We want to sell a home training set for people whose left hand is weak after a stroke. It's a powered glove for the left hand, a small table-top unit that drives it, a sensing glove for the healthy right hand so the weak one can copy it, and a spiked ball to squeeze. Plan on 20,000 sets a year. One size for now: hands 160 to 180 mm long and 70 to 90 mm wide. A carer has to get it onto a stiff hand, and must be able to leave any single digit out of an exercise without going through menus.

The glove should take the hand from straight to a fist in 10 s or less, and back again, with 0.15 kg at each fingertip. If someone hits stop or the power goes, the hand must go slack. Keep the glove under 250 g on the hand, and the set without the ball under 850 g. The unit has to share a bedside tray with a cup and a plate, so 160 x 140 x 60 mm at most with nothing plugged into it, and the hand should reach 0.8 m from it. It will get knocked off that tray now and then. Power is a normal 5 V, 2 A USB-C supply. Working the hand may take 7 W, and it should run 3 hours with no supply. No wire to the healthy hand, please. Expect 20-minute sessions, up to four a day, for two years, indoors.

We have our own cut-and-sew room and assembly line, and suppliers for machining, sheet metal, moulded plastics and rubber, castings, extrusions, die-cut sheet, printed prototypes and circuit boards. Standard parts we buy in.

**Design reasoning**

**What one finger asks**

The hardest case is a straight finger held level with the weight at its tip. From the bend at the big knuckle to the tip is about 94 mm, so 0.15 kg asks 0.15 x 9.81 x 0.094 = 0.14 N m. In a full fist the tip is still about 60 mm from that joint, which asks 0.09 N m if gravity pulls the wrong way.

Cables pulled by geared motors would run about 10 mm from the joint. That is 14 N in each cable, with two cables a digit to close and open: ten sheaths to the hand, and gears that tend to hold on when the power fails. Air needs one hose, and it vents. I take air. Pump, battery pack and valves weigh 62 + 100 + 39 = 201 g, which would use up most of the hand's 250 g, so they go in the table unit.

**A push above the finger, a tape beside it**

A bellows lies along the back of each digit. Its axis is 13.5 above the cloth, and a woven tape runs up both sides of the finger stall, 6 below its back and about level with the joints. The bellows pushes, the tape keeps its length, and the finger curls about the tape with a lever of 19.5 mm. The wearer's joints are the bearings.

The bellows is 18 over the crests and 9 at the roots, with a 0.8 wall. Its mean diameter of 12.7 gives 127 mm², so 90 kPa gives 11.4 N and 0.22 N m. Four pleats are 21 long when free and 14 on a straight finger, so the squeezed folds add to that. I estimate 0.29 N m straight. Past their free length the folds pull back: 0.15 N m is left at 25° a length and 0.03 at 38°. Four bellows at a pitch of 19 make a row 75 wide with 1 mm between crests, so fatter ones would touch.

Holders grip the bellows every 20 mm. Five lengths bend on a finger and three on the thumb, 38° each: 190° and 114°. Each length grows by 19.5 x 0.66 = 13 mm, and the stall's back stretches by 4 mm, which under the holders falls on the 7 to 10 mm between their stitches. That asks for stretch laminate there. Behind the knuckles the wrap must not stretch, or the holders would spread instead of the finger bending.

The tape is 4 x 0.5 polyester rated at 250 N, against about 15 N of thrust. The holders' sewing flanges stand 0.06 apart on a straight finger. Under suction they butt, and the tape holds them together, so the finger isn't pulled backward.

**Leaving a digit out**

A solenoid valve for each digit would add 5 x 16 = 80 g and a menu. Five quarter-turn stopcocks on the back of the hand weigh 8 g together, and the handle shows its state. The handles are 23 long on a pitch of 19, so I roll the valves by 15° to let shut handles pass over each other. A manifold at the wrist, 72 x 35 x 16, splits one hose into five tubes.

A plain stopcock shut on a curled digit would lock its air in, and the digit would stay curled at a stop. So the plug has a flat, 1 deep, which opens a shut digit to the room past the plug's end. The flat reaches the digit's port after 25° of the turn and the bore leaves it at 33°, so the air always has a way out. Between the two the hose leaks as well, so a handle must be turned home. A stop on the valve's body keeps it from turning the other way, where the flat would vent the manifold and not the digit. The stopcock's maker moulds this plug to our drawing. Both barbs are alike, and a valve put in backwards would lock the digit's air in after all. So before a glove is packed, each handle is shut once on a curled digit, which must then go slack.

**One pump for both directions**

A bought diaphragm pump (4.5 V, 2.7 W, 2.5 L/min) gives +120 and -60 kPa. One 3/2 valve switches its outlet and another its inlet, so the same pump closes and opens the hand. A relief valve sets 90 kPa however many stopcocks are shut, because I estimate that a straight length buckles sideways above 105. That estimate has to be tested, with a relief valve at the top of its tolerance. A vacuum valve limits suction to 50 kPa. A third solenoid valve, open without power, vents the glove at any stop.

Bellows and hose hold about 80 ml straight and 118 ml curled. Going from -50 to +90 kPa takes 118 x 1.9 - 80 x 0.5 = 184 ml of free air, or 4.4 s at full flow. Flow drops as pressure rises, so I allow 8 s.

**Copying the healthy hand**

All digits share one line, so bend sensors on each finger would report what the pump can't follow. One key in the sensing glove's palm says "closed". A coin cell and a 433 MHz sender carry that across without a wire.

**Fitting the unit on the tray**

The case is 140 x 120 x 53, split at a height of 26. The pump's saddle reaches up to 37.8, the control board starts at 41.4, the display ends at 51 and the panel closes the top at 53. The pack of two 18650 cells lies beside the air parts, with a gusseted wall between them for the day the unit falls. The pump hangs in a rubber sleeve. The two 3/2 valves and the pack are held by screwed bars with foam under them.

**How the pieces are made**

- Case, manifold, brackets and clamp bars are moulded ABS with draft. The shells taper by 4.5° away from the seam.
- Holders and caps are moulded acetal, 28 of each to a set, or 560,000 a year. The caps' arms must spring over a 0.3 catch and come off again.
- Straps, flaps and finger sleeves are die cut flat and curled. Wraps, fingertip pockets and knuckle caps are shaped on lasts, since they curve two ways.
- The bellows is bought as one blown TPU tube, closed at the tip and leak-tested. It takes no cement: its spout pops through the inlet and its tip snaps into a bracket.

**Tubes and leads**

Branch tubes are 3 x 5.5 silicone and the hose is 4 x 6.5, all pushed onto barbs. The hose ends in a quarter-turn plug with an O-ring. Inside the case, four plugs of 2, 3, 4 and 6 poles go under the board, so no two are alike. The leads are long enough for the top to lie face down behind the bottom while they are plugged in.

**Building and mending it**

Linings, holders and tape are sewn on while the stall lies open, and then its side seam is closed. The stalls go onto the wrap, and the palm is sewn along the thumb's side only, so it opens like a book. Bellows, caps, valves and manifold follow. In the unit the foam pads and the switch go in first, then the air set, the pack and the clamps, then the wired top and four screws from below. A worn bellows unclips without unpicking a stitch.

**Check against the brief**

- 0.15 kg at each fingertip: expected from straight to 25° a length (0.15 N m against 0.12 there, before the finger's own weight), to be tested. Missed in a full fist: 0.03 against 0.09. The bellows must be reshaped so that folds, cloth and the finger's own weight together take at most 0.22 - 0.09 = 0.13 N m there, where folds and cloth alone now take 0.19, yet a straight length still stands 105 kPa, clear of the relief valve's 90, and suction still opens a weak hand. Softer folds alone won't do: with 0.12 N m for the folds instead of 0.18, it would buckle at about 105 x 0.12 / 0.18 = 70 kPa.
- Opening: suction gives about 0.22 N m from a fist but only 0.05 near straight. With 0.15 kg against it that is missed, since a straight finger needs 0.14. A weak, unloaded hand should open if its fingers' weight and tone ask less than that 0.05, which isn't shown and has to be measured on patients; a badly spastic one won't. Even without the folds' push, 0.05 x 127 x 19.5 gives only 0.12 N m. Bellows fat enough for the weight and the folds, 0.14 + 0.07 = 0.21 N m, would touch, and with 0.21 / 0.12 = 1.75 times the air a stroke would take up to 8 x 1.75 = 14 s. To ask the buyer: must it open against the weight, at the price of a bulkier glove and a stronger pump?
- 10 s a stroke: 8 s expected, to be tested.
- Any digit left out: met, by one handle each.
- Slack at stop: met. Digits with open handles vent through the valve in the unit, shut ones past their own plugs. They rest partly curled, at about 20° a length.
- Glove under 250 g: five digits at 22, wrap 45, manifold and valves 45, about 200 g. Met by estimate.
- Set under 850 g: about 735 g. Met by estimate.
- Unit size: 140 x 125 x 53 over the switch, against 160 x 140 x 60. Met.
- Reach of 0.8 m: 0.9 m of hose. Met.
- 7 W: pump 2.7, one valve 1, vent valve 0.4, electronics about 0.3, so 4.4 W, or 5.2 through an 85% converter. Met. Charging takes another 2.5 W, still inside the supply's 10 W.
- 3 hours: two 18650 cells of 3 Ah give 3.7 V x 6 Ah / 5.2 W = 4.3 h, and aged to 80% still 3.7 x 4.8 / 5.2 = 3.4 h. Met by estimate; an aged pack is to be tested. Cells of 2.2 Ah would give 3.1 h when new and fall short with age, though they'd charge in 9 h where these take 12.
- No wire to the healthy hand: met.
- Hand size: the wrap is about 105 wide inside at its upper edge, and the glove is about 210 long from cuff to middle fingertip, which takes a hand of 90 by 180 mm. How well the bends line up on the smallest and largest hands, and getting stiff fingers into closed stalls, are to be tested.
- Two years: 75 cycles a session, four a day, is about 220,000 cycles. Bellows life is to be tested, which is why they unclip. The pump runs 4 x 20 min x 730 days, about 970 h. Its life isn't shown: the maker must confirm those hours for brushes and diaphragm, or a longer-lived pump must go in.
- Falls from the tray: to be tested.

Strokes are timed, with no pressure sensor, so a slow leak shows only as a weaker curl.

**A weak fist**

The model that follows doesn't have the reshaped bellows yet. They hold up release, and so does the buyer's answer on opening.

design.py (build123d, millimetres) builds the pieces and their assembly, and ends with product, the parts list, where each made piece names the folder of its shop programs. Its other words: bodies: what moves as one, the first standing still; joins: how the copies of a body hold; joints: a tree, each at 0 in the pose drawn; stops: copies that meet at the end of a range; cables: drawn only; order: each copy with the way it comes from, and how far; show: about six seconds of the product at work; stands: false if it is held, hung or bolted down; mounted: what a wall, door or bench holds; beside: lies by the product; slings: cloth or cord fast to two bodies; yearly: how many are made in a year; spec: the ratings, loads, sizes and flows of such a product; drives: what moves each axis; tools: tool points with their payload. Part 1 of 3:

FILE: design.py
"""Pneumatic hand rehabilitation set: powered left glove, pump unit, sensing glove and ball."""
import math
from collections import defaultdict
from itertools import accumulate

from build123d import *


GLOVE = Location((272, 68, 135))
SENSING = Location((-114, 125, 188), (0, 9, 0))
UNIT = Location((-73, 18, 0), (0, 0, -16))
BALL_AT, BALL_D, BALL_CORE_D, SPIKES = (-236, -76), 66, 52, 160

# ---- Bellows and their holders. Glove axes: z toward the fingertips, y toward the palm, x toward the thumb
PITCH = 20  # from holder to holder
CREST_D, ROOT_D, NECK_D = 18, 9, 11
PLEATS, PLEAT_START = 4, 3  # four pleats are 21 long as blown, 14 on a straight finger and 27 at a full curl
SKIN, ROOT_R, CREST_R = 0.8, 1, 0.7  # TPU of 90 Shore A (25 MPa), and the folds' radii in the middle of its wall
NECK_L, DIVIDE_Z = 1.5, 1  # half a neck's plain length; how far past a holder's middle one drawn length gives way to the next
KNOB_D, KNOB_Z = 12, (-1.1, 1.3)  # the tube's closed end
SPOUT_D, BEAD_D, WEB_Z = 6, 7.4, (-2.9, -1.5)  # the spout's neck, the bead behind it, and the inlet's web between them
RISE = 13.5  # from the cloth to the bellows' axis
COLLAR_R, COLLAR_W = 8.5, 5.5
SEAT_W, SEAT_H, FOOT_W, FOOT_WALL = 14.2, 4.6, 13, 2
TAB_T, TAB_GAP, INLET_HEEL = 1.8, 0.06, 11  # sewing flange under each foot; on a straight digit each butts against the next
STITCH_D, STITCH_SPAN, STITCH_Z, STITCH_EDGE = 1.5, 5, 4.8, 2.2  # four holes in each flange, sewn like a button's
GUSSET_T, GUSSET_H, COVE_R = 1.5, 4, 0.8  # two ribs and a fillet brace the flange of each end bracket
CATCH, CATCH_H, PLAY, CAP_KEY_W = 0.3, 2, 0.1, 1.6
CATCH_ROOM = 0.2  # how far a cap's catches pass the ledges before it seats
BRACKET_WALL, TIP_FRONT, TIP_H, TIP_BOW_R, SLOT_PINCH, INLET_FRONT, INLET_BACK = 1.8, 3, 4.6, 36, 0.5, 1.7, 4

# ---- Tubes and barbs
TUBE_D, TUBE_BORE, BARB_D, BARB_BORE, BARB_L = 5.5, 3, 4, 1.7, 6
HOSE_D, HOSE_BORE, HOSE_BARB_D, HOSE_BARB_BORE = 6.5, 4, 5, 2.6
BARB_RIDGE = 0.2

# ---- Hand valves
PORT_PITCH, VALVE_Z, INLET_Z, MIDDLE_INLET_Z = 19, 48, 70, 76
COCK_D, COCK_H, COCK_PLUG_D, COCK_SHOULDER = 10.5, 14, 6, 6
COCK_FLAT, COCK_STOP = 2, (1.6, 1, 1.5)  # from the plug's axis to its vent flat; the stop on the body's face: width, height, length
HANDLE_L, HANDLE_W, HANDLE_H = 23, 6, 4
VALVE_ROLL = 15  # about the tube, so that shut handles pass one over the other
PORTS = [(k - 1.5) * PORT_PITCH for k in range(4)]

# ---- Digits: inlet; lean toward the thumb and tilt toward the palm of the inlet and of each pleated length;
# how many lengths lie on the back of the hand, behind the knuckle; how far the feet are rolled round the hand
DIGITS = {
    "little": dict(inlet=(PORTS[0], 0, INLET_Z), lean=[0, -3, -15, -28, -41, -41, -41], fixed=1),
    "ring": dict(inlet=(PORTS[1], 0, INLET_Z), lean=[0, 0, -2, -13, -22, -22, -22, -22], fixed=2),
    "middle": dict(inlet=(PORTS[2], 0, MIDDLE_INLET_Z), lean=[0, 2, 1, 0, -9, -9, -9, -9], fixed=2),
    "index": dict(inlet=(PORTS[3], 0, INLET_Z), lean=[0, 4, 4, 6, 15, 15, 15, 15], fixed=2),
    "thumb": dict(inlet=(63.5, 16, 57), lean=[11, 20, 29, 36, 36, 36, 36], tilt=[8, 16, 25, 36, 36, 36, 36], roll=[58, 66, 75, 75, 75, 75, 75], fixed=3),
}
CURL, PIVOT_Z = 38, 6  # each length that bends: 190 degrees on a finger, 114 on the thumb
WORK_KPA, VACUUM_KPA, STROKE_S = 90, 50, 8  # set by the relief valve and by the vacuum valve
PUMP_KPA, SUCTION_KPA = 120, 60  # the pump's dead head

# ---- Cloth
WRAP_T, CLOTH_T, PATCH_T = 2, 1.5, 1
FINGER_SIZE, THUMB_SIZE, KNUCKLE_SIZE = (23, 20), (25, 22), (20, 18)  # width and depth over the cloth
ARCH_ANGLE, KNUCKLE_D = 115, 12
BINDING_W, BINDING_T = 4.5, 0.5
TAPE_W, TAPE_T, TAPE_DEPTH, TAPE_SEWN = 4, 0.5, 6, 18  # the stay tape; how far its middle lies under a stall's back; its length under the wrap
LAP_TAIL, LAP_ANGLE, SLEEVE_SLIT = 3, 120, 1.5  # the two edges of a sleeve's side seam, which lap by 6; how far its ends are cut back on the palm side
LINING_W, LINING_T, LINING_ANGLE = 12, 0.5, 62
OPENING_ANGLE, GUSSET_L = 1.2, 21  # the palm's edge stands off the back on the little finger's side
SEAM_Y, PALM_Y, CUFF_Y, CUFF_Z, SEAM_Z = 34, 50, 10.5, 6, 94
WRAP_ROWS = [(CUFF_Z, -32, 43, CUFF_Y), (24, -32, 43, CUFF_Y), (42, -32, 46, 11.2), (60, -35, 53.5, 13.3), (77, -39, 58.5, RISE), (SEAM_Z, -43, 66, RISE)]  # z, left, right, back
EDGE_R, THENAR_W = 14, 13
POCKET_ROWS = [(0, 0, 0), (8, 0.4, 1.5), (15, 2, 6), (20, 5, 10.5), (23, 9, 14)]  # z; how much narrower and flatter than the sleeve
POCKET_SEAM = 4.5  # under the back
KNUCKLE_RIGHT, KNUCKLE_R, LITTLE_ROOT_W = 45, 10, 7
FLAP_W, FLAP_REACH, FLAP_R = 34, 22, 15
WEB_STRAPS = [((-26, 119), -22), ((22.3, 131), 3)]  # where each leaves the back of the hand, and its lean
WEB_WAIST, WEB_SEWN, WEB_TAB = 5, 22, (16, 50, 76)  # a tab: width, length, reach from the web
THUMB_STRAP = ((51, 120), 7)
THUMB_WAIST, THUMB_BACK_TAB, THUMB_PALM_TAB = 6, (18, 56, 55), (20, 34, 68)
PATCH_L, PATCH_W = 22, 11

# ---- Manifold, drawn with its face toward +z and the tubes toward +y
BOX_W, BOX_L, BOX_WIDEST_Y, BOX_SIDE_R, BOX_FRONT_R, BOX_R, BOX_REAR_R = 72, 35, 19, 42, 195, 7, 4
BOX_TOP, BOX_BOTTOM, BOX_WALL, BOX_RIM = 7.5, 8.5, 2, 2.2
GALLERY_Y, GALLERY_L, GALLERY_W, GALLERY_H, GALLERY_WALL = 17, 64, 8, 7, 1.3
TONGUE_H, BOND_LINE, BOND_ENDS = 1.2, 0.15, 0.3  # the lid's tongue, and its play at the sides and at the ends
HOSE_X, THUMB_PORT_X = -26, 19
BOX_SCREWS = [(-10, 7.6), (10, 7.6), (0, 27)]
BOX_TAPER, HOSE_GRIP = 3, 0.6
PAD_SIZE = (44, 13, 2)  # hook tape between the screws
THUMB_LOOP = [(52, 6, -6), (41, 2, -14)]
TAG_AT, TAG_W, TAG_L, TAG_T = 0.69, 6, 13, 1.1
HOSE_HANG = [(-56, 5, -42), (-108, 20, -78), (-98, 60, -118)]
HOSE_ON_TABLE = [(165, 195), (100, 210), (-135, 210), (-135, 310), (-5, 310)]

# ---- Screws for plastics: shank, pilot, clearance hole, head, head height, boss
SMALL = dict(d=2.2, pilot=1.7, hole=2.5, head=4.2, high=1.8, boss=4.8)
LARGE = dict(d=2.9, pilot=2.3, hole=3.2, head=5.5, high=2.4, boss=6.4)
DRAFT, PILOT_DEPTH, BOSS_CORE_D = 1, 9, 3.6

# ---- Sensing glove: z toward the fingers, the back of the hand toward -y
MITT_D = 18
MITT_ROWS = [(0, -36, 32, MITT_D), (12, -36.5, 33, MITT_D), (24, -37, 34.3, MITT_D), (36, -38, 36, MITT_D), (48, -39.5, 38.5, MITT_D), (60, -42, 41, MITT_D),
             (72, -46, 44, 17.4), (84, -49, 45, 15.5), (92, -49, 43.5, 13), (97, -47, 41, 10), (101, -43, 37, 6)]  # z, left, right, depth
MITT_TOP, MITT_LEFT, MITT_EDGE, MITT_FLAP_LEAN = 117, -63, 18, 6
STALLS = [((-36, 82), -14, 23, 50), ((-12, 82), -3, 24, 50), ((13, 82), 4, 24, 50), ((32, 76), 26, 19, 60), ((-28, 42), -50, 24, 64),
          ((-50.5, 61), 56, 22, 22)]  # root, lean, diameter, length; the last is the web of the thumb
OVAL_AT, OVAL_SIZE, OVAL_ANGLE = (-4, 50), (33, 22), -26
SLIT_X, SLIT_W = 3, 0.4  # a knife cut from the oval to the cuff, under the flap
SENDER_Z, SENDER_L, SENDER_W, SENDER_R, SENDER_WALL = 56, 44, 30, 8, 1.4
SENDER_BASE_H, SENDER_COVER_H, SENDER_SCREW_X, SENDER_FLOOR, SENDER_KEY_D = 7.5, 6.5, 16.5, 1.1, 10
SENDER_BOARD = (40, 26, 6, 1)  # length, width, corner, thickness
SWITCH_H, KEY_GAP, KEY_TRAVEL, KEY_PROUD, EYELET_D = 1.5, 0.3, 1, 3.2, 14
PIP_D, STEM_D = 3, 5.6

# ---- Pump unit: the keys and the air socket lie toward +y, the user's side
UNIT_W, UNIT_D, UNIT_R, UNIT_H, UNIT_SEAM, UNIT_BASE = 140, 120, 30, 53, 26, 2
UNIT_WALL, UNIT_TAPER, UNIT_EDGE_R, UNIT_TOP_R = 2.6, 4.5, 4, 1.5
PANEL_INSET, PANEL_T, LIP = 7.5, 1, 1.6
FLOOR, CEILING = UNIT_BASE + UNIT_WALL, UNIT_H - PANEL_T - UNIT_WALL
CASE_SCREWS, TOWER_H = [(x, y) for x in (-42, 42) for y in (-48, 48)], 33
FEET, FOOT_D, FOOT_H = [(x, y) for x in (-54, 54) for y in (-34, 34)], 10, 3
VENTS, VENT_SIZE = [(x, 13) for x in range(-6, 27, 5)], (2, 30)
RIB = 1.7
USB_Y, USB_MOUTH, USB_BODY = 3.5, (9, 3.2, UNIT_WALL + 0.3), (9, 12, 6)  # USB Type-C
AIR_Y, PUMP_Z, PUMP_END, PUMP_PORT = 13, 21, 59, 5.5
MOTOR_D, MOTOR_L, HEAD_D, HEAD_L = 24.4, 31, 27, 24  # 370 size motor and pump head
SLEEVE_D, SLEEVE_BORE, SLEEVE_L, SADDLE_X, SADDLE_W, SADDLE_T, SADDLE_SPAN, SADDLE_FILLET = 30, 24, 24, 44, 14, 2, 42, 1.5
SOLENOID_X, SOLENOID_Z, SOLENOID_Y, SOLENOID_BODY, SOLENOID_HEAD = -31.5, 13, 21, (15, 13, 20), (10, 7)
CROSS_X, CROSS_HUB, RELIEF_SIZE, DUMP_SIZE = -10.5, 3, (9, 10), (10, 10.8, 16)
PUMP_TUBE_RUN, SOCKET_TUBE_RUN = (9.5, 7.9), (BARB_L, 4.5)  # straight from the first barb, and on to the corner of the first bend
VALVE_BAR_X, VALVE_BAR_L, VALVE_BAR_SPAN, BAR_W, BAR_T, VALVE_BAR_RIM = -45, 58, 18, 11, 2.2, 2.5
PACK_Y, PACK_SIZE, PACK_Z, PACK_BAR_SPAN, PACK_BAR_RIM = -35.5, (69, 37.5, 19), 5.4, 82, 4  # two 18650 cells side by side
PACK_PLAY, PACK_PAD, PACK_WALL = 1, (40, 28), 20  # room across the pack; the pad over both cells; width of the wall at each end
FENCE_X, FENCE_GUSSETS, FENCE_DEPTH = (-24, 33), (-10, 6, 22, 31), 11  # the wall between pack and air set
PAD_L, PAD_W, FOAM_T, FOAM_SQUEEZE = 14, 10, 3, 1
SWITCH_X, SWITCH_Z, ROCKER_FLANGE, ROCKER_BODY, ROCKER_TABS = 20, 19.3, (21, 15, 2), (19, 12.7, 11), (7.8, 4.8, 17.1)  # snap-in rocker switch 21 x 15
SOCKET_X, SOCKET_NECK_D, SOCKET_BLOCK, SOCKET_MOUTH, SOCKET_BORE, SOCKET_TUBE_D = -13.5, 15.6, 17, 8.6, 7.6, 11
SOCKET_STEPS = (3.5, -3.5, -5, -7.7, -9.2, -15.4, -17)  # face, block, window from and to, block's end, bore's floor, barb
LUG_R, LUG_W, LUG_PLAY, GRIP_L, GRIP_T, RING_Z = 5.7, 2.8, 0.25, 18, 3, -12
CLICK, CLICK_ARM, CLICK_Z = 0.5, 1.6, (0.7, 3.2, 12)  # how far the plug's two spring arms ride up; their thickness; their tip, nose and root
RING_BORE, RING_CORD = 5, 1.5
BOARD_Z, BOARD_T, BOARD_SIZE, BOARD_Y, BOARD_R = 41.4, 1.6, (100, 82), 2, 4
BOARD_SCREWS = [(x, y) for x in (-45, 45) for y in (-34, 24)]
DISPLAY_Y, DISPLAY_SIZE = -16, (62, 32, 8)
KEYS, KEY_D = [(18 * k, 36) for k in range(-2, 3)], 10
PLUG_PITCH = 2  # JST PH
HEADERS = {"Lead": (-43, 8, 2), "Battery": (43, -18, 3), "Drive": (43, -7, 4), "Coil": (-43, -22, 6)}  # x, y, poles; no two plugs are alike


# ================================================================ Layout of the digits
def sin(degrees):
    return math.sin(math.radians(degrees))


def cos(degrees):
    return math.cos(math.radians(degrees))


def frame(at, way, roll=0):
    """Z along the bellows, Y from the bellows to the cloth."""
    return Location(Plane(at, x_dir=Vector(-sin(roll), cos(roll), 0).cross(way), z_dir=way))


def lay_out(digit):
    """Adds the place of each pleated length and of each anchor, in the glove's axes."""
    count = len(digit["lean"])
    ways = [Vector(sin(a) * cos(b), sin(b), cos(a) * cos(b)) for a, b in zip(digit["lean"], digit.get("tilt", [0] * count))]
    rolls = digit.get("roll", [0] * count)
    points = list(accumulate((way * PITCH for way in ways[1:]), initial=Vector(digit["inlet"])))
    middles = [ways[0], *(a + b for a, b in zip(ways[1:], ways[2:])), ways[-1]]
    digit["lengths"] = [frame(*row) for row in zip(points, ways[1:], rolls[1:])]
    digit["anchors"] = [frame(*row) for row in zip(points, middles, rolls)]
    digit["cloth places"] = [place * Pos(0, RISE, 0) for place in digit["lengths"]]
    digit["valve"] = digit["anchors"][0] * Pos(0, 0, VALVE_Z - max(INLET_Z, digit["inlet"][2])) * Rot(0, 0, VALVE_ROLL)


def splay(finger):
    """The turn at the end of a finger's first length that bends."""
    return finger["lean"][finger["fixed"] + 2] - finger["lean"][finger["fixed"] + 1]


for each in DIGITS.values():
    lay_out(each)
FINGERS = [DIGITS[name] for name in ("little", "ring", "middle", "index")]
THUMB = DIGITS["thumb"]
BOTTOM = (Align.CENTER, Align.CENTER, Align.MIN)
TOP = (Align.CENTER, Align.CENTER, Align.MAX)


# ================================================================ Features that many pieces share
def turned(points):
    """A solid of revolution about Z through (radius, z) points."""
    with BuildPart() as solid:
        with BuildSketch(Plane.XZ):
            Polygon(*points, align=None)
        revolve(axis=Axis.Z)
    return solid.part


def barb(d=BARB_D, length=BARB_L, root=1):
    """A hose barb from z = 0 upward; it reaches by root into what carries it."""
    shank, ridge = d / 2 - BARB_RIDGE, length - 2.5
    return turned([(0, -root), (shank, -root), (shank, ridge - 0.5), (d / 2, ridge), (shank - 0.15, length), (0, length)])


def post(d, height, draft=DRAFT):
    """A round boss or pin from z = 0 upward that narrows by its draft."""
    return Solid.make_cone(d / 2, d / 2 - height * math.tan(math.radians(draft)), height)


def toward(at, way):
    return Location(Plane(at, z_dir=way))


def half_space(at, way):
    return toward(at, way) * Solid.make_box(200, 200, 100, Plane((-100, -100, 0)))


def tube(path, d=TUBE_D, bore=TUBE_BORE):
    with BuildPart() as hose:
        with BuildSketch(Plane(path @ 0, z_dir=path % 0)):
            Circle(d / 2)
            Circle(bore / 2, mode=Mode.SUBTRACT)
        sweep(path=path)
    return hose.part


def straight_tube(length):
    with BuildPart() as hose:
        Cylinder(TUBE_D / 2, length, align=BOTTOM)
        Cylinder(TUBE_BORE / 2, length, align=BOTTOM, mode=Mode.SUBTRACT)
    return hose.part


def route(corners, leads):
    """The way of a tube from barb to barb: straight for a lead at each end, every corner as round as it can be."""
    corners = [Vector(corner) for corner in corners]
    legs = [b - a for a, b in zip(corners, corners[1:])]
    room = [legs[0].length - leads[0], *(leg.length / 2 - 0.1 for leg in legs[1:-1]), legs[-1].length - leads[1]]
    edges, at = [], corners[0]
    for k, corner in enumerate(corners[1:-1]):
        cut, before, after = min(room[k], room[k + 1]), legs[k].normalized(), legs[k + 1].normalized()
        edges += [Edge.make_line(at, corner - before * cut), Edge.make_tangent_arc(corner - before * cut, before, corner + after * cut)]
        at = corner + after * cut
    return Wire([*edges, Edge.make_line(at, corners[-1])])


def make_screw(size, length):
    """Pan head screw for plastics."""
    r, head, high = size["d"] / 2, size["head"] / 2, size["high"]
    with BuildPart() as screw:
        add(turned([(0, -length), (0.2 * r, -length), (r, 1.6 * r - length), (r, 0), (head, 0), (head, 0.55 * high), (0.65 * head, high), (0, high)]))
        with BuildSketch(Plane.XY.offset(high)):
            Rectangle(head, 0.5 * r)
            Rectangle(0.5 * r, head)
        extrude(amount=-0.55 * high, mode=Mode.SUBTRACT)
    return screw.part


# ================================================================ Bellows, holders and brackets
# Each digit has one seamless blown tube, from its spout to its closed tip, as sold for such gloves; it comes leak-tested, takes no cement, and unclips for renewal.
# It is drawn in one part to each hinge, so that it can follow the digit
def pleats(grow):
    """The folds of the wall's outer (grow > 0) or inner face, from the wrist upward: three points on each root and crest."""
    step = (PITCH - 2 * PLEAT_START) / PLEATS / 2
    root, crest = (ROOT_D - SKIN) / 2 + ROOT_R, (CREST_D - SKIN) / 2 - CREST_R
    reach = 90 - math.degrees(math.acos((ROOT_R + CREST_R) / math.hypot(crest - root, step)) - math.atan2(crest - root, step))
    folds = []
    for k in range(2 * PLEATS + 1):
        centre, side, radius = (crest, 1, CREST_R + grow) if k % 2 else (root, -1, ROOT_R - grow)
        low, high = -reach if k else 0, reach if k < 2 * PLEATS else 0
        folds.append([(centre + side * radius * cos(a), PLEAT_START + k * step + radius * sin(a)) for a in (low, (low + high) / 2, high)])
    return folds


def pleated(start=DIVIDE_Z, end=DIVIDE_Z, closed=False):
    """Four pleats between two necks, from z = start to end past the next holder; closed ends it in the knob."""
    with BuildPart() as length:
        with BuildSketch(Plane.XZ):
            for wall, mode in ((0, Mode.ADD), (SKIN, Mode.SUBTRACT)):
                neck, root, folds = NECK_D / 2 - wall, ROOT_D / 2 - wall, pleats(SKIN / 2 - wall)
                top = [(neck, PITCH - NECK_L), (neck, PITCH + end)]
                if closed:
                    low, high = (PITCH + z for z in KNOB_Z)
                    top = [(root, high - wall)] if wall else [(root, low), (KNOB_D / 2, low), (KNOB_D / 2, high - SKIN), (KNOB_D / 2 - SKIN, high)]
                with BuildLine():
                    for fold in folds:
                        ThreePointArc(*fold)
                    for fold, following in zip(folds, folds[1:]):
                        Line(fold[2], following[0])
                    Polyline(folds[-1][2], *top, (0, top[-1][1]), (0, start), (neck, start), (neck, NECK_L), folds[0][0])
                make_face(mode=mode)
        revolve(axis=Axis.Z)
    return length.part


def neck(end):
    with BuildPart() as ring:
        with Locations((0, 0, -NECK_L)):
            Cylinder(NECK_D / 2, NECK_L + end, align=BOTTOM)
            Cylinder(NECK_D / 2 - SKIN, NECK_L + end, align=BOTTOM, mode=Mode.SUBTRACT)
    return ring.part


def spout():
    """Its shoulder bears on the inlet's web, its bead pops through that, and the branch tube goes on its barb."""
    back, front = WEB_Z
    with BuildPart() as end:
        add(turned([(0, -INLET_BACK), (SPOUT_D / 2, -INLET_BACK), (BEAD_D / 2, back - 0.3), (BEAD_D / 2, back), (SPOUT_D / 2, back), (SPOUT_D / 2, front),
                    (NECK_D / 2, front), (NECK_D / 2, NECK_L), (NECK_D / 2 - SKIN, NECK_L), (NECK_D / 2 - SKIN, front + SKIN), (0, front + SKIN)]))
        with Locations(toward((0, 0, -INLET_BACK), (0, 0, -1))):
            add(barb(root=0))
        Cylinder(BARB_BORE / 2, 4 * BARB_L, mode=Mode.SUBTRACT)
    return end.part


def bent_run(parts):
    """Joins (solid, place) pairs in a row, each mitred to the next in the neck between them."""
    mitres = [Plane(b.position, z_dir=a.z_axis.direction + b.z_axis.direction) for (_, a), (_, b) in zip(parts, parts[1:])]
    with BuildPart() as run:
        for (solid, place), low, high in zip(parts, [None, *mitres], [*mitres, None]):
            solid = place * solid
            solid = solid.split(low, Keep.TOP) if low else solid
            add(solid.split(high, Keep.BOTTOM) if high else solid)
    return run.part


def make_bellows_root(digit):
    """From the spout over the back of the hand to the knuckle."""
    fixed, length = digit["fixed"], pleated(-NECK_L, NECK_L)
    return bent_run([(spout(), digit["anchors"][0]), *((length, place) for place in digit["lengths"][:fixed]), (neck(DIVIDE_Z), digit["lengths"][fixed])])


def make_kinked_bellows(finger):
    """Over a big knuckle, where the finger splays."""
    return bent_run([(pleated(end=NECK_L), Location()), (neck(DIVIDE_Z), Pos(0, 0, PITCH) * Rot(0, splay(finger), 0))])


def make_bellows():
    return pleated()


def make_bellows_tip():
    return pleated(closed=True)


def foot_window():
    with BuildSketch() as window:
        low, high = NECK_D / 2 + FOOT_WALL, RISE - FOOT_WALL
        with Locations((0, (low + high) / 2)):
            RectangleRounded(FOOT_W - 2 * FOOT_WALL, high - low, 1)
    return window.sketch


TAB_R = (PITCH - TAB_GAP) / 2
HOLDER_STITCHES, INLET_STITCHES, TIP_STITCHES = (-STITCH_Z, STITCH_Z), (STITCH_EDGE - INLET_HEEL, STITCH_Z), (STITCH_EDGE - PITCH / 2, -STITCH_Z)


def stitch_holes(rows, length=TAB_T):
    return [toward((side * STITCH_SPAN / 2, RISE - TAB_T, z), (0, 1, 0)) * Solid.make_cylinder(STITCH_D / 2, length) for z in rows for side in (-1, 1)]


def sewing_flange(ends, rows):
    """It thins by its draft from z = 0 to each end. The ends are round about the anchor, so that they meet their neighbours however the digit is splayed."""
    with BuildPart() as flange:
        for end in ends:
            with BuildPart():
                with BuildSketch():
                    with Locations((0, RISE - TAB_T / 2)):
                        Rectangle(FOOT_W, TAB_T)
                extrude(amount=abs(end) + 1, dir=(0, 0, end), taper=0.6)
                Cylinder(abs(end), 3 * RISE, rotation=(90, 0, 0), mode=Mode.INTERSECT)
        add(stitch_holes(rows), mode=Mode.SUBTRACT)
    return flange.part


def flange_braces(root, end):
    """Two ribs and a fillet between a bracket's face at z = root and the flange behind it."""
    top = RISE - TAB_T + 0.15
    with BuildPart() as braces:
        for side in (-1, 1):
            with BuildPart():
                with BuildSketch(Plane.XY.offset(root + 0.5)):
                    with Locations((side * (FOOT_W - GUSSET_T - 0.4) / 2, top - GUSSET_H + 0.5)):
                        Rectangle(GUSSET_T, 2 * GUSSET_H)
                extrude(amount=end - root - 0.5, taper=0.6)
                split(bisect_by=Plane((0, top, end), z_dir=(0, root - end, GUSSET_H)))
        with BuildSketch(Plane.YZ):
            with Locations((top + 0.5, root + 0.5)):
                Rectangle(COVE_R + 0.65, COVE_R + 0.5, align=Align.MAX)
            with Locations((top - 0.15 - COVE_R, root - COVE_R)):
                Circle(COVE_R + 0.05, mode=Mode.SUBTRACT)
        extrude(amount=FOOT_W / 2 - 1, both=True)
    return braces.part


def key_notch(side):
    """The room for a cap's key in the middle of a ledge, from the side of the foot outward."""
    width, place = CAP_KEY_W + 2 * PLAY, Location(Plane((side * FOOT_W / 2, 0, 0), x_dir=(side, 0, 0), z_dir=(0, 1, 0)))
    return place * Solid.make_box(FOOT_W, width, SEAT_H, Plane((0, -width / 2, 0)))


def make_holder():
    """A U-seat on a foot; the cap's catches go under its two ledges, and its keys into the notch in each."""
    with BuildPart() as holder:
        with BuildSketch():
            Rectangle(SEAT_W, SEAT_H, align=(Align.CENTER, Align.MIN))
            Rectangle(FOOT_W, RISE, align=(Align.CENTER, Align.MIN))
            Circle(NECK_D / 2, mode=Mode.SUBTRACT)
            add(foot_window(), mode=Mode.SUBTRACT)
        extrude(amount=COLLAR_W / 2, both=True)
        add([key_notch(-1), key_notch(1)], mode=Mode.SUBTRACT)
        add(sewing_flange((-TAB_R, TAB_R), HOLDER_STITCHES))
    return holder.part


def make_holder_cap():
    """A key inside each arm keeps it from sliding off along the finger"""
    leg, hook, key = SEAT_W / 2 + PLAY, SEAT_H + CATCH_ROOM, FOOT_W / 2 + PLAY / 2
    with BuildPart() as cap:
        with BuildSketch():
            Circle(COLLAR_R)
            Circle(NECK_D / 2, mode=Mode.SUBTRACT)
            Rectangle(2 * COLLAR_R, COLLAR_R, align=(Align.CENTER, Align.MIN), mode=Mode.SUBTRACT)
            arm = Polygon((COLLAR_R, 0), (COLLAR_R - 0.2, hook + CATCH_H), (leg + 0.2, hook + CATCH_H), (leg - PLAY - CATCH, hook + 0.3),
                          (leg - PLAY - CATCH, hook), (leg, hook), (leg, 0), align=None)
            mirror(arm, Plane.YZ)
        extrude(amount=COLLAR_W / 2, both=True)
        with BuildSketch():
            rib = Polygon((leg, 0), (leg, hook), (leg - PLAY - CATCH, hook), (key, hook - 0.6), (key, 0), align=None)
            mirror(rib, Plane.YZ)
        extrude(amount=CAP_KEY_W / 2, both=True)
    return cap.part


def bracket_outline(width):
    with BuildSketch() as outline:
        Circle(COLLAR_R)
        Rectangle(width, RISE, align=(Align.CENTER, Align.MIN))
    return outline.sketch


def inlet_seat():
    """The cup for the tube's first neck, and the lead-in for its bead; both widen toward the front."""
    front = WEB_Z[1]
    return turned([(0, front - 0.5), (SPOUT_D / 2 + PLAY / 2, front - 0.5), (SPOUT_D / 2 + 0.5, front), (NECK_D / 2 + PLAY, front), (COLLAR_R - 1.6, 0),
                   (COLLAR_R - 1.4, COLLAR_W), (0, COLLAR_W)])


def make_inlet():
    """The tube's spout snaps through its web, and the branch tube goes on behind."""
    back, front = WEB_Z
    with BuildPart() as inlet:
        extrude(bracket_outline(FOOT_W), amount=INLET_FRONT)
        extrude(bracket_outline(FOOT_W), amount=-INLET_BACK, taper=DRAFT)
        add(sewing_flange((-INLET_HEEL, TAB_R), INLET_STITCHES))
        add(flange_braces(-INLET_BACK, INLET_STITCHES[0]))
        add(inlet_seat(), mode=Mode.SUBTRACT)
        add(turned([(0, -INLET_BACK), (COLLAR_R - 1.6, -INLET_BACK), (COLLAR_R - 1.8, back), (SPOUT_D / 2 + PLAY, back), (SPOUT_D / 2 + PLAY / 2, front - 0.5),
                    (0, front - 0.5)]), mode=Mode.SUBTRACT)
        with BuildSketch():
            with Locations((0, (COLLAR_R + RISE - 3) / 2)):
                RectangleRounded(FOOT_W - 2 * FOOT_WALL - 1, RISE - COLLAR_R - 3, 0.9)
        extrude(amount=INLET_BACK, both=True, taper=-DRAFT, mode=Mode.SUBTRACT)
    return inlet.part


def tip_window(way):
    """The room for the knob, from the middle to one side."""
    middle = (RISE - COLLAR_R) / 2
    with BuildPart() as window:
        with BuildSketch(Plane.YZ) as side:
            with Locations((middle, BRACKET_WALL - TIP_FRONT)):
                Rectangle(RISE + COLLAR_R - 2 * BRACKET_WALL, 2 * TIP_H, align=(Align.CENTER, Align.MIN))
            with Locations((middle, TIP_H - TIP_BOW_R)):
                Circle(TIP_BOW_R - BRACKET_WALL, mode=Mode.INTERSECT)
            fillet(side.vertices(), COVE_R)
        extrude(amount=2 * COLLAR_R + 2, dir=(way, 0, 0), taper=-0.6)
    return window.part


def make_tip_bracket():
    """A bowed frame that turns down to the finger's pocket. The tube's last neck snaps sideways into its slot, with the knob behind."""
    with BuildPart() as tip:
        extrude(bracket_outline(2 * COLLAR_R), amount=2 * TIP_H, taper=DRAFT)
        with Locations((0, (RISE - COLLAR_R) / 2, TIP_H - TIP_BOW_R)):
            Cylinder(TIP_BOW_R, 4 * COLLAR_R, rotation=(0, 90, 90), mode=Mode.INTERSECT)
        fillet(tip.faces().sort_by(Axis.Z)[-1].edges(), 0.6)
        extrude(bracket_outline(2 * COLLAR_R), amount=-TIP_FRONT)
        add(sewing_flange((-TAB_R,), TIP_STITCHES))
        add(flange_braces(-TIP_FRONT, TIP_STITCHES[0]))
        add([tip_window(-1), tip_window(1)], mode=Mode.SUBTRACT)
        with BuildSketch(Plane.XY.offset(-TIP_FRONT)):
            Circle(ROOT_D / 2 + PLAY)
            mouth = [(0, ROOT_D / 2 - SLOT_PINCH), (ROOT_D / 2, ROOT_D / 2 - SLOT_PINCH), (COLLAR_R + 1, ROOT_D / 2)]
            Polygon(*((x, -y) for x, y in mouth), *mouth[::-1], align=None)
        extrude(amount=BRACKET_WALL, mode=Mode.SUBTRACT)
    return tip.part


# ================================================================ Cloth that is cut flat and curled
# A curl is a flat at y = 0 that turns toward +y on each side: (x where it starts, outer radius, angle, straight tail).
# A sleeve's right side then turns on and tucks in under its left: the outer radius and the angle of that second roll follow.
FINGER_FLAT, FINGER_R, THUMB_R = (FINGER_SIZE[0] - FINGER_SIZE[1]) / 2, FINGER_SIZE[1] / 2, THUMB_SIZE[1] / 2
STRAP_R = (PALM_Y + PATCH_T + 2 * CLOTH_T - RISE) / 2
CUFF_LEFT = WRAP_ROWS[0][1]
CURLS = {
    "thumb": (CLOTH_T, (-FINGER_FLAT, THUMB_R, 180, FINGER_FLAT - PLAY), (FINGER_FLAT, THUMB_R, 180, FINGER_FLAT - PLAY)),
    **{name: (CLOTH_T, (-FINGER_FLAT, r, 90, LAP_TAIL), (FINGER_FLAT, r, 180, 2 * FINGER_FLAT - PLAY, r - CLOTH_T, LAP_ANGLE))
       for name, r in (("finger sleeve", FINGER_R), ("thumb sleeve", THUMB_R))},
    "lining": (LINING_T, (-FINGER_FLAT, FINGER_R - CLOTH_T, LINING_ANGLE, 0), (FINGER_FLAT, FINGER_R - CLOTH_T, LINING_ANGLE, 0)),
    "arch": (CLOTH_T, (-FINGER_FLAT, FINGER_R, ARCH_ANGLE, 0), (FINGER_FLAT, FINGER_R, ARCH_ANGLE, 0)),
    "little root": (CLOTH_T, (-FINGER_FLAT, FINGER_R, ARCH_ANGLE, 0), (LITTLE_ROOT_W, 0, 0, 0)),
    "knuckle": (CLOTH_T, (WRAP_ROWS[-1][1] + EDGE_R, 0, 0, 0), (KNUCKLE_RIGHT - KNUCKLE_R, KNUCKLE_R, 80, 0)),
    "flap": (WRAP_T, (-FLAP_REACH, 0, 0, 0), (-CUFF_LEFT - EDGE_R, EDGE_R + WRAP_T, 90, 8)),
    "flap binding": (BINDING_T, (-FLAP_REACH, 0, 0, 0), (-CUFF_LEFT - EDGE_R, EDGE_R + WRAP_T + BINDING_T, 90, 8)),
    "web strap": (CLOTH_T, (-WEB_SEWN, 0, 0, 0), (0, STRAP_R, 180, WEB_TAB[2] - 5)),
    "thumb strap": (CLOTH_T, (5 - THUMB_BACK_TAB[2], 0, 0, 0), (0, STRAP_R, 180, THUMB_PALM_TAB[2] - 5)),
}


def curl_line(name, depth):
    """The edges of a curl's section, at that depth under its outer face."""
    _, left, right = CURLS[name]
    edges = [Edge.make_line((left[0], depth), (right[0], depth))]
    for side, (x, radius, angle, tail, *tuck) in ((-1, left), (1, right)):
        if angle:
            arc = [Vector(x + side * (radius - depth) * sin(a), radius - (radius - depth) * cos(a)) for a in (0, angle / 2, angle)]
            edges.append(Edge.make_three_point_arc(*arc))
        if tail:
            edges.append(Edge.make_line(arc[-1], arc[-1] + Vector(side * cos(angle), sin(angle)) * tail))
        if tuck:
            start, r = edges[-1] @ 1, tuck[0] - depth
            edges.append(Edge.make_three_point_arc(*(start + Vector(side * (sin(angle + a) - sin(angle)), cos(angle) - cos(angle + a)) * r for a in (0, tuck[1] / 2, tuck[1]))))
    return edges


def curled(name, low, high, outline=None):
    """Cloth of that curl from z = low to high, cut to what lies in the outline; its cut edges stand square to the cloth."""
    thickness = CURLS[name][0]
    faces = [Face.extrude(Pos(0, 0, low) * edge, (0, 0, high - low)) for edge in curl_line(name, thickness / 2)]
    if outline:
        faces = [part for face in faces if (common := face & outline) for part in common.faces()]
    with BuildPart() as cloth:
        for face in faces:
            thicken(face, thickness / 2, both=True)
    return cloth.part


# ================================================================ Finger stalls
def finger_section(size, inset=0):
    width, depth = size
    with BuildSketch() as section:
        with Locations((0, depth / 2)):
            SlotOverall(width - 2 * inset, depth - 2 * inset)
    return section.sketch


def stall_last(sections, inset=0):
    """Through sections (x, z, size), or with inset the room in it."""
    with BuildPart() as last:
        loft([Pos(x, 0, z) * finger_section(size, inset) for x, z, size in sections], ruled=True)
    return last.part


def knuckle_cloth(finger):
    """Lies over a big knuckle, open toward the palm."""
    with BuildPart() as cloth:
        add(stall_last(knuckle(finger)))
        add(stall_last(knuckle(finger), CLOTH_T), mode=Mode.SUBTRACT)
        split(bisect_by=Plane.XZ.offset(-KNUCKLE_D), keep=Keep.TOP)
    return cloth.part


def sleeve(name, depth):
    """One blank, closed by a lapped seam at the side; below the tape it is cut back, so that it doesn't bunch under the finger."""
    low, high = TAPE_DEPTH + TAPE_W / 2, depth - 2 * CLOTH_T
    with BuildPart() as outline:
        with BuildSketch(Plane.YZ):
            end = [(-1, 0), (low, 0), (high, SLEEVE_SLIT), (depth + 1, SLEEVE_SLIT)]
            Polygon(*end, *((y, PITCH - z) for y, z in end[::-1]), align=None)
        extrude(amount=PITCH, both=True)
    return curled(name, -1, PITCH + 1, outline.part)


def knuckle(finger):
    """From the big knuckle to the finger's root, in the finger's own axes."""
    return [(PITCH * sin(splay(finger)), -PITCH * cos(splay(finger)), KNUCKLE_SIZE), (0, 0, FINGER_SIZE)]


def make_finger_sleeve():
    return sleeve("finger sleeve", FINGER_SIZE[1])


def make_thumb_sleeve():
    return sleeve("thumb sleeve", THUMB_SIZE[1])


def make_knuckle_arch():
    """Open toward the palm, where the finger goes in."""
    return curled("arch", 0, PITCH)


def make_seam_lining():
    """Soft knit under a cross seam and a holder's stitches"""
    return curled("lining", -LINING_W / 2, LINING_W / 2)


def make_knuckle_cap():
    """For the ring and the middle finger."""
    return knuckle_cloth(DIGITS["middle"])


def make_index_cap():
    return knuckle_cloth(DIGITS["index"])


LITTLE_CLOTH, THUMB_ROOT = DIGITS["little"]["cloth places"], THUMB["cloth places"][2]


def before(place, cloth):
    """All that lies short of a place, in the axes of a piece of cloth."""
    start = cloth.inverse() * place
    return half_space(start.position, -start.z_axis.direction)


def above_wrap(cloth):
    return before(Pos(0, 0, SEAM_Z) * Rot(180, 0, 0), cloth)


def make_little_root():
    """Lies over the little finger's big knuckle, mitred to the wrap and to the arch."""
    return curled("little root", -PITCH, 2 * PITCH, above_wrap(LITTLE_CLOTH[1]) & before(LITTLE_CLOTH[2], LITTLE_CLOTH[1]))


def make_little_arch():
    return curled("arch", 0, 2 * PITCH, before(LITTLE_CLOTH[3], LITTLE_CLOTH[2]))


def make_thumb_root():
    """Mitred to stand on the wrap's gusset."""
    return curled("thumb", -PITCH, PITCH, above_wrap(THUMB_ROOT))


def finger_end(size, wall=0):
    """The last of a pocket, or with wall the room in it."""
    sections = []
    for k, (z, narrower, flatter) in enumerate(POCKET_ROWS):
        sunk = wall * (k / (len(POCKET_ROWS) - 1)) ** 1.5
        sections.append(Pos(0, 0, z - sunk) * finger_section((size[0] - narrower + 0.9 * sunk, size[1] - flatter + 0.45 * sunk), wall))
    with BuildPart() as last:
        loft(sections)
        if not wall:
            fillet(last.faces().sort_by(Axis.Z)[-1].edges(), 1.3)
    return last.part


def stall_end(size, keep):
    """The back (Keep.TOP) or the palm side of a pocket; their seam lies under the stay tape."""
    with BuildPart() as cloth:
        add(finger_end(size))
        add(finger_end(size, CLOTH_T), mode=Mode.SUBTRACT)
        split(bisect_by=Plane.XZ.offset(-POCKET_SEAM), keep=keep)
    return cloth.part


def make_finger_pocket():
    return stall_end(FINGER_SIZE, Keep.TOP)


def make_finger_pad():
    return stall_end(FINGER_SIZE, Keep.BOTTOM)


def make_thumb_pocket():
    return stall_end(THUMB_SIZE, Keep.TOP)


def make_thumb_pad():
    return stall_end(THUMB_SIZE, Keep.BOTTOM)


def make_knuckle_panel():
    """The blue back of the hand up to the big knuckles, its upper edge cut square to the ring, middle and index fingers in turn."""
    half = KNUCKLE_SIZE[0] / 2
    corners = [(LITTLE_CLOTH[1] * Pos(LITTLE_ROOT_W, 0, z)).position for z in (-PITCH, PITCH - 1)]
    for finger, right in zip(FINGERS[1:], (half, half, PITCH)):
        x, z, _ = knuckle(finger)[0]
        corners += [(finger["lengths"][3] * Pos(x + across, 0, z)).position for across in (-half, right)]
    with BuildPart() as outline:
        with BuildSketch(Plane.XZ):
            Polygon(*((p.X, p.Z) for p in corners), (corners[-1].X, corners[0].Z), align=None)
        extrude(amount=SEAM_Y, both=True)
    return curled("knuckle", SEAM_Z, SEAM_Z + 2 * PITCH, outline.part)


# ================================================================ Stay tapes
# One length of woven tape to a digit takes the bellows' thrust: from under the wrap up one side of the stall, round the fingertip and down again, sewn all the way.
# It is drawn in parts from holder to holder, so that it can follow the digit
def tape_place(size, side, at=(0, 0)):
    """Where the tape lies on one side of a stall's section at (x, z): Y points into the cloth."""
    (width, depth), (x, z) = size, at
    r = depth / 2
    angle = math.degrees(math.acos(max(1 - TAPE_DEPTH / r, 0)))
    return Location((x + side * (width / 2 - r + r * sin(angle)), r - r * cos(angle), z), (0, 0, side * angle))


def tape(places):
    """The tape through its places, in a row."""
    with BuildSketch() as section:
        Rectangle(TAPE_W, TAPE_T, align=(Align.CENTER, Align.MAX))
    with BuildPart() as run:
        loft([place * section.sketch for place in places], ruled=True)
    return run.part


def make_stay_tape():
    return tape([Pos(0, 0, 0), Pos(0, 0, PITCH)])


def make_tape_bow(size):
    """Round the fingertip, over the pocket's seam."""
    sections = [(size[0] - narrower, size[1] - flatter) for _, narrower, flatter in POCKET_ROWS]
    end, corner = POCKET_ROWS[-1][0], sections[-1][0] / 2 - 1.5
    with BuildPart() as bow:
        for side in (-1, 1):
            flank = [tape_place(section, side, (0, row[0])) for section, row in zip(sections, POCKET_ROWS[:-1])]
            across = [Location((side * x, sections[-1][1] / 2 + 0.5, z), (0, -side * turn, side * 90)) for x, z, turn in ((corner + 1, end - 0.5, 50), (corner, end, 80), (0, end, 90))]
            add(tape(flank + across))
    return bow.part


def under_wrap(x, z):
    return Pos(x, RISE + WRAP_T + TAPE_T, z)


def tape_lengths(digit):
    """For each side, the places of the plain parts of a digit's tape, from the wrist upward."""
    places, size = digit["cloth places"], THUMB_SIZE if digit is THUMB else FINGER_SIZE
    first = digit["fixed"] + (-1 if digit is THUMB else 1)
    return [[Pos((ahead * tape_place(size, side)).position - (place * tape_place(size, side, (0, PITCH))).position) * place * tape_place(size, side)
             for place, ahead in zip(places[first:], places[first + 1:])] for side in (-1, 1)]


def make_finger_stay(finger):
    """Both ends of a finger's tape: past the big knuckle at the joint's level, then up and under the wrap, where they are bar-tacked together."""
    fixed, x = finger["fixed"], max(finger["inlet"][0], WRAP_ROWS[-2][1] + EDGE_R + TAPE_W)
    with BuildPart() as stay:
        for side, lengths in zip((-1, 1), tape_lengths(finger)):
            if fixed == 1:
                behind = LITTLE_CLOTH[1] * tape_place(FINGER_SIZE, side, (0, PITCH / 2))
            else:
                *at, size = knuckle(finger)[0]
                behind = finger["cloth places"][fixed + 1] * tape_place(size, side, at)
            add(tape([under_wrap(x + side * (TAPE_W / 2 - 0.5), SEAM_Z - TAPE_SEWN), under_wrap(x + side * (TAPE_W + 1), SEAM_Z - 2), behind, lengths[0]]))
    return stay.part


def make_thumb_stay():
    """The end of the thumb's tape that goes under the back wrap; the other lies on the palm wrap's gusset."""
    start = tape_lengths(THUMB)[0][0]
    x = WRAP_ROWS[-2][2] - THENAR_W
    return tape([under_wrap(x, SEAM_Z - TAPE_SEWN), under_wrap(x + 4, SEAM_Z - 4), start * Pos(0, 0, -TAPE_W), start])


# ================================================================ Flaps and straps
def flap_outline(inset=0):
    with BuildPart() as outline:
        with BuildSketch(Plane.XZ) as face:
            with Locations((inset - FLAP_REACH, FLAP_W / 2)):
                Rectangle(4 * FLAP_REACH, FLAP_W - 2 * inset, align=(Align.MIN, Align.CENTER))
            fillet(face.vertices().group_by(Axis.X)[0], FLAP_R - inset)
        extrude(amount=SEAM_Y, both=True)
    return outline.part


def make_wrist_flap():
    """Sewn on at one end, it closes the glove's opening; its inner face is hook tape, which holds on the loop-faced cuff"""
    with BuildPart() as flap:
        add(curled("flap", 0, FLAP_W))
        add(flap_outline(), mode=Mode.INTERSECT)
    return flap.part


def make_flap_binding():
    """The tape round the flap's edge; only its outer fold is drawn"""
    with BuildPart() as binding:
        add(curled("flap binding", 0, FLAP_W))
        add(flap_outline(), mode=Mode.INTERSECT)
        add(flap_outline(BINDING_W), mode=Mode.SUBTRACT)
    return binding.part


def strap_tab(y, waist, width, length, reach):
    """A strap's round end, which narrows to the waist toward the web."""
    shoulder = length - reach - width / 2
    with BuildPart() as tab:
        with BuildSketch(Plane.XZ.offset(-y)):
            with Locations((width / 2 - reach, 0)):
                Circle(width / 2)
            flank = [(width / 2 - reach, width / 2), (shoulder, width / 2), (min(shoulder + width, 0), waist / 2)]
            Polygon(*((x, -z) for x, z in flank), *flank[::-1], align=None)
        extrude(amount=CLOTH_T)
    return tab.part


def make_web_strap():
    """Sewn to the back, led between two fingers and hooked onto the palm."""
    with BuildPart() as strap:
        add(curled("web strap", -WEB_WAIST / 2, WEB_WAIST / 2))
        add(strap_tab(2 * STRAP_R, WEB_WAIST, *WEB_TAB))
    return strap.part


def make_thumb_strap():
    with BuildPart() as strap:
        add(curled("thumb strap", -THUMB_WAIST / 2, THUMB_WAIST / 2))
        add(strap_tab(CLOTH_T, THUMB_WAIST, *THUMB_BACK_TAB))
        add(strap_tab(2 * STRAP_R, THUMB_WAIST, *THUMB_PALM_TAB))
    return strap.part


def make_hook_patch():
    with BuildPart() as patch:
        with BuildSketch():
            RectangleRounded(PATCH_L, PATCH_W, 2)
        extrude(amount=PATCH_T)
    return patch.part


# ================================================================ Cloth that is shaped on a last
def half_section(z, left, right, depth, corners, side, wall):
    """Half a hand's outline from the seam at y = 0: a flat between two quarter ellipses."""
    (al, bl), (ar, br) = [(a - wall, b - wall) for a, b in corners]
    left, right, depth, past = left + wall, right - wall, depth - wall, -3 * wall
    at = lambda x, y: Vector(x, side * y, z)
    quarter = lambda a, b, c: Edge.make_bezier(at(*a), at(*b), at(*c), weights=[1, math.sqrt(0.5), 1])
    return Wire([
        Edge.make_line(at(left, past), at(left, depth - bl)), quarter((left, depth - bl), (left, depth), (left + al, depth)),
        Edge.make_line(at(left + al, depth), at(right - ar, depth)), quarter((right - ar, depth), (right, depth), (right, depth - br)),
        Edge.make_line(at(right, depth - br), at(right, past)), Edge.make_line(at(right, past), at(left, past))])

def hand_last(side, wall=0):
    """The solids of the back (side -1) or palm (1) of the hand, or with wall the room in it: hand, bound cuff and the thumb's gusset."""
    def section(z, left, right, back, proud=0):
        depth = (SEAM_Y - back if side < 0 else PALM_Y - SEAM_Y) + proud
        return half_section(z, left - proud, right + proud, depth, ((EDGE_R + proud, EDGE_R + proud), (THENAR_W + proud, depth - 1)), side, wall)

    cuff = [section(CUFF_Z + up, *WRAP_ROWS[0][1:], proud) for up, proud in ((0, BINDING_T), (BINDING_W - 1, BINDING_T), (BINDING_W + 2, -BINDING_T))]
    with BuildPart() as gusset:
        with BuildSketch(Plane(Pos(0, -SEAM_Y, 0) * THUMB_ROOT * Pos(0, THUMB_R, wall - GUSSET_L))):
            SlotOverall(THUMB_SIZE[0] - 2 * wall, THUMB_SIZE[1] - 2 * wall)
        extrude(amount=2 * GUSSET_L)
    return [Solid.make_loft([section(*row) for row in WRAP_ROWS]), Solid.make_loft(cuff, ruled=True), gusset.solid()]


def half_wrap(side, edge):
    """Half of the wrap, trimmed on the plane edge and at the knuckles."""
    outer, inner = hand_last(side), hand_last(side, WRAP_T)
    with BuildPart() as cloth:
        add(outer)
        split(bisect_by=Plane.XY.offset(SEAM_Z), keep=Keep.BOTTOM)
        split(bisect_by=edge)
        add(inner, mode=Mode.SUBTRACT)
    return cloth.part


def make_back_wrap():
    """Loop-faced laminate that doesn't stretch along the hand: it holds the anchors behind the knuckles at their pitch."""
    return half_wrap(-1, Plane.XZ)


def make_palm_wrap():
    """Sewn on along the thumb's side only, it opens like a book; the wrist flap and the straps' tabs close it."""
    return half_wrap(1, Plane((WRAP_ROWS[3][2], 0, 0), z_dir=(sin(OPENING_ANGLE), cos(OPENING_ANGLE), 0)))


def mitt_last(side, wall=0):
    """The solids of half the sensing glove: the hand, five stalls that run on past their ends, and a web."""
    sunk = [wall * (1 - row[3] / MITT_D) / (1 - MITT_ROWS[-1][3] / MITT_D) for row in MITT_ROWS]
    rows = [(z - s, left, right, depth + 0.3 * s, ((MITT_EDGE, depth - 1), (EDGE_R, min(EDGE_R, depth - 1)))) for (z, left, right, depth), s in zip(MITT_ROWS, sunk)]
    stalls = [Location((x, 0, z), (0, lean, 0)) * Rot(0, 0, -90 * side) * Solid.make_cylinder(d / 2 - wall, long) for (x, z), lean, d, long in STALLS]
    return [Solid.make_loft([half_section(*row, side, wall) for row in rows]), *stalls]


def make_mitt(side):
    """The stalls' hems are trimmed on two planes"""
    with BuildPart() as mitt:
        for solid in mitt_last(side):
            add(solid)
        with Locations((MITT_LEFT, 0, 0)):
            Box(200, 40, MITT_TOP, align=(Align.MIN, Align.MIN if side > 0 else Align.MAX, Align.MIN), mode=Mode.INTERSECT)
        for solid in mitt_last(side, WRAP_T):
            add(solid, mode=Mode.SUBTRACT)
    return mitt.part


def oval_opening(height):
    with BuildPart() as opening:
        with BuildSketch(Plane.XZ):
            with Locations(OVAL_AT):
                Ellipse(OVAL_SIZE[0] / 2, OVAL_SIZE[1] / 2, rotation=OVAL_ANGLE)
        extrude(amount=height)
    return opening.part


def make_sensing_back():
    """Slit from the oval down: with the flap undone, the cuff opens for the hand."""
    with BuildPart() as back:
        add(make_mitt(-1))
        add(oval_opening(2 * MITT_D), mode=Mode.SUBTRACT)
        with Locations((SLIT_X, 0, 0)):
            Box(SLIT_W, 4 * MITT_D, 2 * OVAL_AT[1], mode=Mode.SUBTRACT)
    return back.part


def make_sensing_palm():
    return make_mitt(1)


def make_ball():
    """Spiked massage ball."""
    with BuildPart() as ball:
        Sphere(BALL_CORE_D / 2)
        spikes = []
        for k in range(SPIKES):
            z, turn = 1 - (2 * k + 1) / SPIKES, 137.5 * k
            way = Vector(math.sqrt(1 - z * z) * cos(turn), math.sqrt(1 - z * z) * sin(turn), z)
            spikes.append(toward(way * (BALL_CORE_D / 2 - 1), way))
        with Locations(*spikes):
            Cone(2.7, 0.9, (BALL_D - BALL_CORE_D) / 2 + 1, align=BOTTOM)
    return ball.part


# ================================================================ Moulded cases
def tapered(outline, z, height, taper, edge=0):
    """An outline drawn out from z with draft (downward, if height is negative); edge rounds the far end."""
    with BuildPart() as solid:
        extrude(Pos(0, 0, z) * outline, amount=abs(height), dir=(0, 0, 1), taper=taper)
        if edge:
            fillet(solid.faces().sort_by(Axis.Z)[-1].edges(), edge)
        if height < 0:
            mirror(about=Plane.XY.offset(z), mode=Mode.REPLACE)
    return solid.part


def rounded(length, width, radius, inset=0):
    with BuildSketch() as outline:
        RectangleRounded(length - 2 * inset, width - 2 * inset, radius - inset)
    return outline.sketch


def rib(x, y, size, z, to):
    """A rib of that size in plan, which stands on z and reaches up or down with draft."""
    with BuildSketch() as plan:
        with Locations((x, y)):
            Rectangle(*size)
    return tapered(plan.sketch, z, to - z, 0.6)


def boss(at, size, z, to):
    """A screw boss from the wall at z, and its pilot hole."""
    way, height = (0, 0, math.copysign(1, to - z)), abs(to - z)
    outside = toward((*at, z), way) * post(size["boss"] + 0.02 * height, height, 0.6)
    return outside, toward((*at, to), way) * Rot(180, 0, 0) * post(size["pilot"], min(height + 0.2, PILOT_DEPTH), 0.4)


def boss_core(at, z, to):
    """Cores a tall boss out from the outer face at z, to one floor short of its pilot hole."""
    return toward((*at, z), (0, 0, math.copysign(1, to - z))) * post(BOSS_CORE_D, abs(to - z) - PILOT_DEPTH - 1.8, 0.6)


def tower(at, size, z, to, floor):
    """A hollow post from the outside at z; the screw's head lies in its well, under the floor."""
    height = to - z
    d = size["head"] + 0.5 + 2 * height * math.tan(math.radians(DRAFT))
    well = Pos(*at, z) * post(d, height - floor).fuse(Solid.make_cylinder(size["hole"] / 2, height))
    return Pos(*at, z + 0.5) * post(d + 1.6 * max(floor, SENDER_WALL), height - 0.5), well


def lip(outline, wall, z):
    """The tongue on a lower half's rim."""
    with BuildPart() as tongue:
        extrude(Pos(0, 0, z) * (outline(wall / 2 + PLAY / 2) - outline(wall)), amount=LIP)
    return tongue.part


def rebate(outline, wall, z):
    with BuildPart() as groove:
        extrude(Pos(0, 0, z) * outline(wall / 2 - PLAY / 2), amount=LIP + 0.2)
    return groove.part


def notch(at, way, d, length, up=0):
    """A half-round way through a rim or rib; up opens it straight through a tongue."""
    with BuildPart() as cutter:
        with BuildSketch(Plane(at, x_dir=Vector(0, 0, 1).cross(Vector(way)), z_dir=way)):
            Circle(d / 2)
            if up:
                Rectangle(d, up, align=(Align.CENTER, Align.MIN))
        extrude(amount=length)
    return cutter.part


# ================================================================ Manifold and hand valves
MANIFOLD = Rot(90, 0, 0)
BOX_SPLIT, GALLERY_LOW = -1, -4.2
GALLERY_TOP = GALLERY_LOW + GALLERY_H
FRONT_BARBS, REAR_BARBS = GALLERY_Y + GALLERY_W / 2, GALLERY_Y - GALLERY_W / 2


def box_outline(inset=0):
    """Straight at the rear, bowed at the sides and in front."""
    with BuildSketch() as outline:
        with Locations((0, inset)):
            Rectangle(2 * BOX_W, 2 * BOX_L, align=(Align.CENTER, Align.MIN))
        for side in (-1, 1):
            with Locations(Location((side * (BOX_W / 2 - BOX_SIDE_R), BOX_WIDEST_Y), -90)):
                Circle(BOX_SIDE_R - inset, mode=Mode.INTERSECT)
        with Locations((0, BOX_L - BOX_FRONT_R)):
            Circle(BOX_FRONT_R - inset, mode=Mode.INTERSECT)
        fillet(outline.vertices().group_by(Axis.Y)[-1], BOX_R - inset)
        fillet(outline.vertices().group_by(Axis.Y)[0], BOX_REAR_R - inset)
    return outline.sketch


def box_ways(up=0):
    ways = [notch((x, FRONT_BARBS + 4, 0), (0, 1, 0), TUBE_D, 12, up) for x in PORTS]
    return ways + [notch((x, 5, 0), (0, -1, 0), d, 7, up) for x, d in ((HOSE_X, HOSE_D - HOSE_GRIP), (THUMB_PORT_X, TUBE_D))]


def manifold_base_skin():
    """The outer body, and what is sunk into it from outside."""
    return tapered(box_outline(), 0, -BOX_BOTTOM, BOX_TAPER, 1), [tower(at, SMALL, -BOX_BOTTOM, BOX_SPLIT, 1.6)[1] for at in BOX_SCREWS]


def make_manifold_base():
    skin, sunk = manifold_base_skin()
    with BuildPart() as base:
        add(skin)
        add(tapered(box_outline(BOX_WALL), 0, BOX_WALL - BOX_BOTTOM, BOX_TAPER, 0.6), mode=Mode.SUBTRACT)
        add(lip(box_outline, BOX_WALL, 0))
        add([tower(at, SMALL, -BOX_BOTTOM, BOX_SPLIT, 1.6)[0] for at in BOX_SCREWS])
        add([rib(x, GALLERY_Y, (RIB, GALLERY_W + 4), BOX_WALL - BOX_BOTTOM, GALLERY_LOW + 2) for x in (-PORT_PITCH, PORT_PITCH - 5)])
        with Locations((0, GALLERY_Y, GALLERY_LOW)):
            Box(GALLERY_L, GALLERY_W + PLAY, 3, align=BOTTOM, mode=Mode.SUBTRACT)
        add(sunk + box_ways(3), mode=Mode.SUBTRACT)
    return base.part


def manifold_cover_skin():
    return tapered(box_outline(), 0, BOX_TOP, BOX_TAPER, 0.8), [tapered(box_outline(BOX_RIM), BOX_TOP, -0.5, 50)]


def make_manifold_cover():
    skin, sunk = manifold_cover_skin()
    roof = GALLERY_TOP + GALLERY_WALL + 1
    bosses = [boss(at, SMALL, roof, BOX_SPLIT) for at in BOX_SCREWS]
    with BuildPart() as cover:
        add(skin)
        add(tapered(box_outline(BOX_WALL), 0, roof, BOX_TAPER, 0.6), mode=Mode.SUBTRACT)
        add(rebate(box_outline, BOX_WALL, 0), mode=Mode.SUBTRACT)
        add([solid for solid, _ in bosses])
        add([rib(x, GALLERY_Y, (1.2, GALLERY_W), roof, roof - 1) for x in (-PORT_PITCH, PORT_PITCH)])
        add(sunk + box_ways() + [hole for _, hole in bosses], mode=Mode.SUBTRACT)
    return cover.part


def gallery_outline(inset=0):
    return Pos(0, GALLERY_Y) * rounded(GALLERY_L, GALLERY_W, 2, inset)


def gallery_room():
    return tapered(gallery_outline(GALLERY_WALL), GALLERY_TOP, GALLERY_WALL - GALLERY_H, DRAFT)


GALLERY_PORTS = [(x, FRONT_BARBS, 1, BARB_D, BARB_BORE) for x in PORTS] + [(THUMB_PORT_X, REAR_BARBS, -1, BARB_D, BARB_BORE),
    (HOSE_X, REAR_BARBS, -1, HOSE_BARB_D, HOSE_BARB_BORE)]


def make_distributor():
    """A trough that shares the hose's air among five barbs"""
    with BuildPart() as trough:
        add(tapered(gallery_outline(), 0, GALLERY_TOP, DRAFT))
        add(tapered(gallery_outline(), 0, GALLERY_LOW, DRAFT))
        for x, y, way, d, bore in GALLERY_PORTS:
            with Locations(toward((x, y, 0), (0, way, 0))):
                add(barb(d))
                with Locations((0, 0, -GALLERY_W / 2)):
                    Cylinder(bore / 2, GALLERY_W + BARB_L, align=BOTTOM, mode=Mode.SUBTRACT)
        add(gallery_room(), mode=Mode.SUBTRACT)
    return trough.part
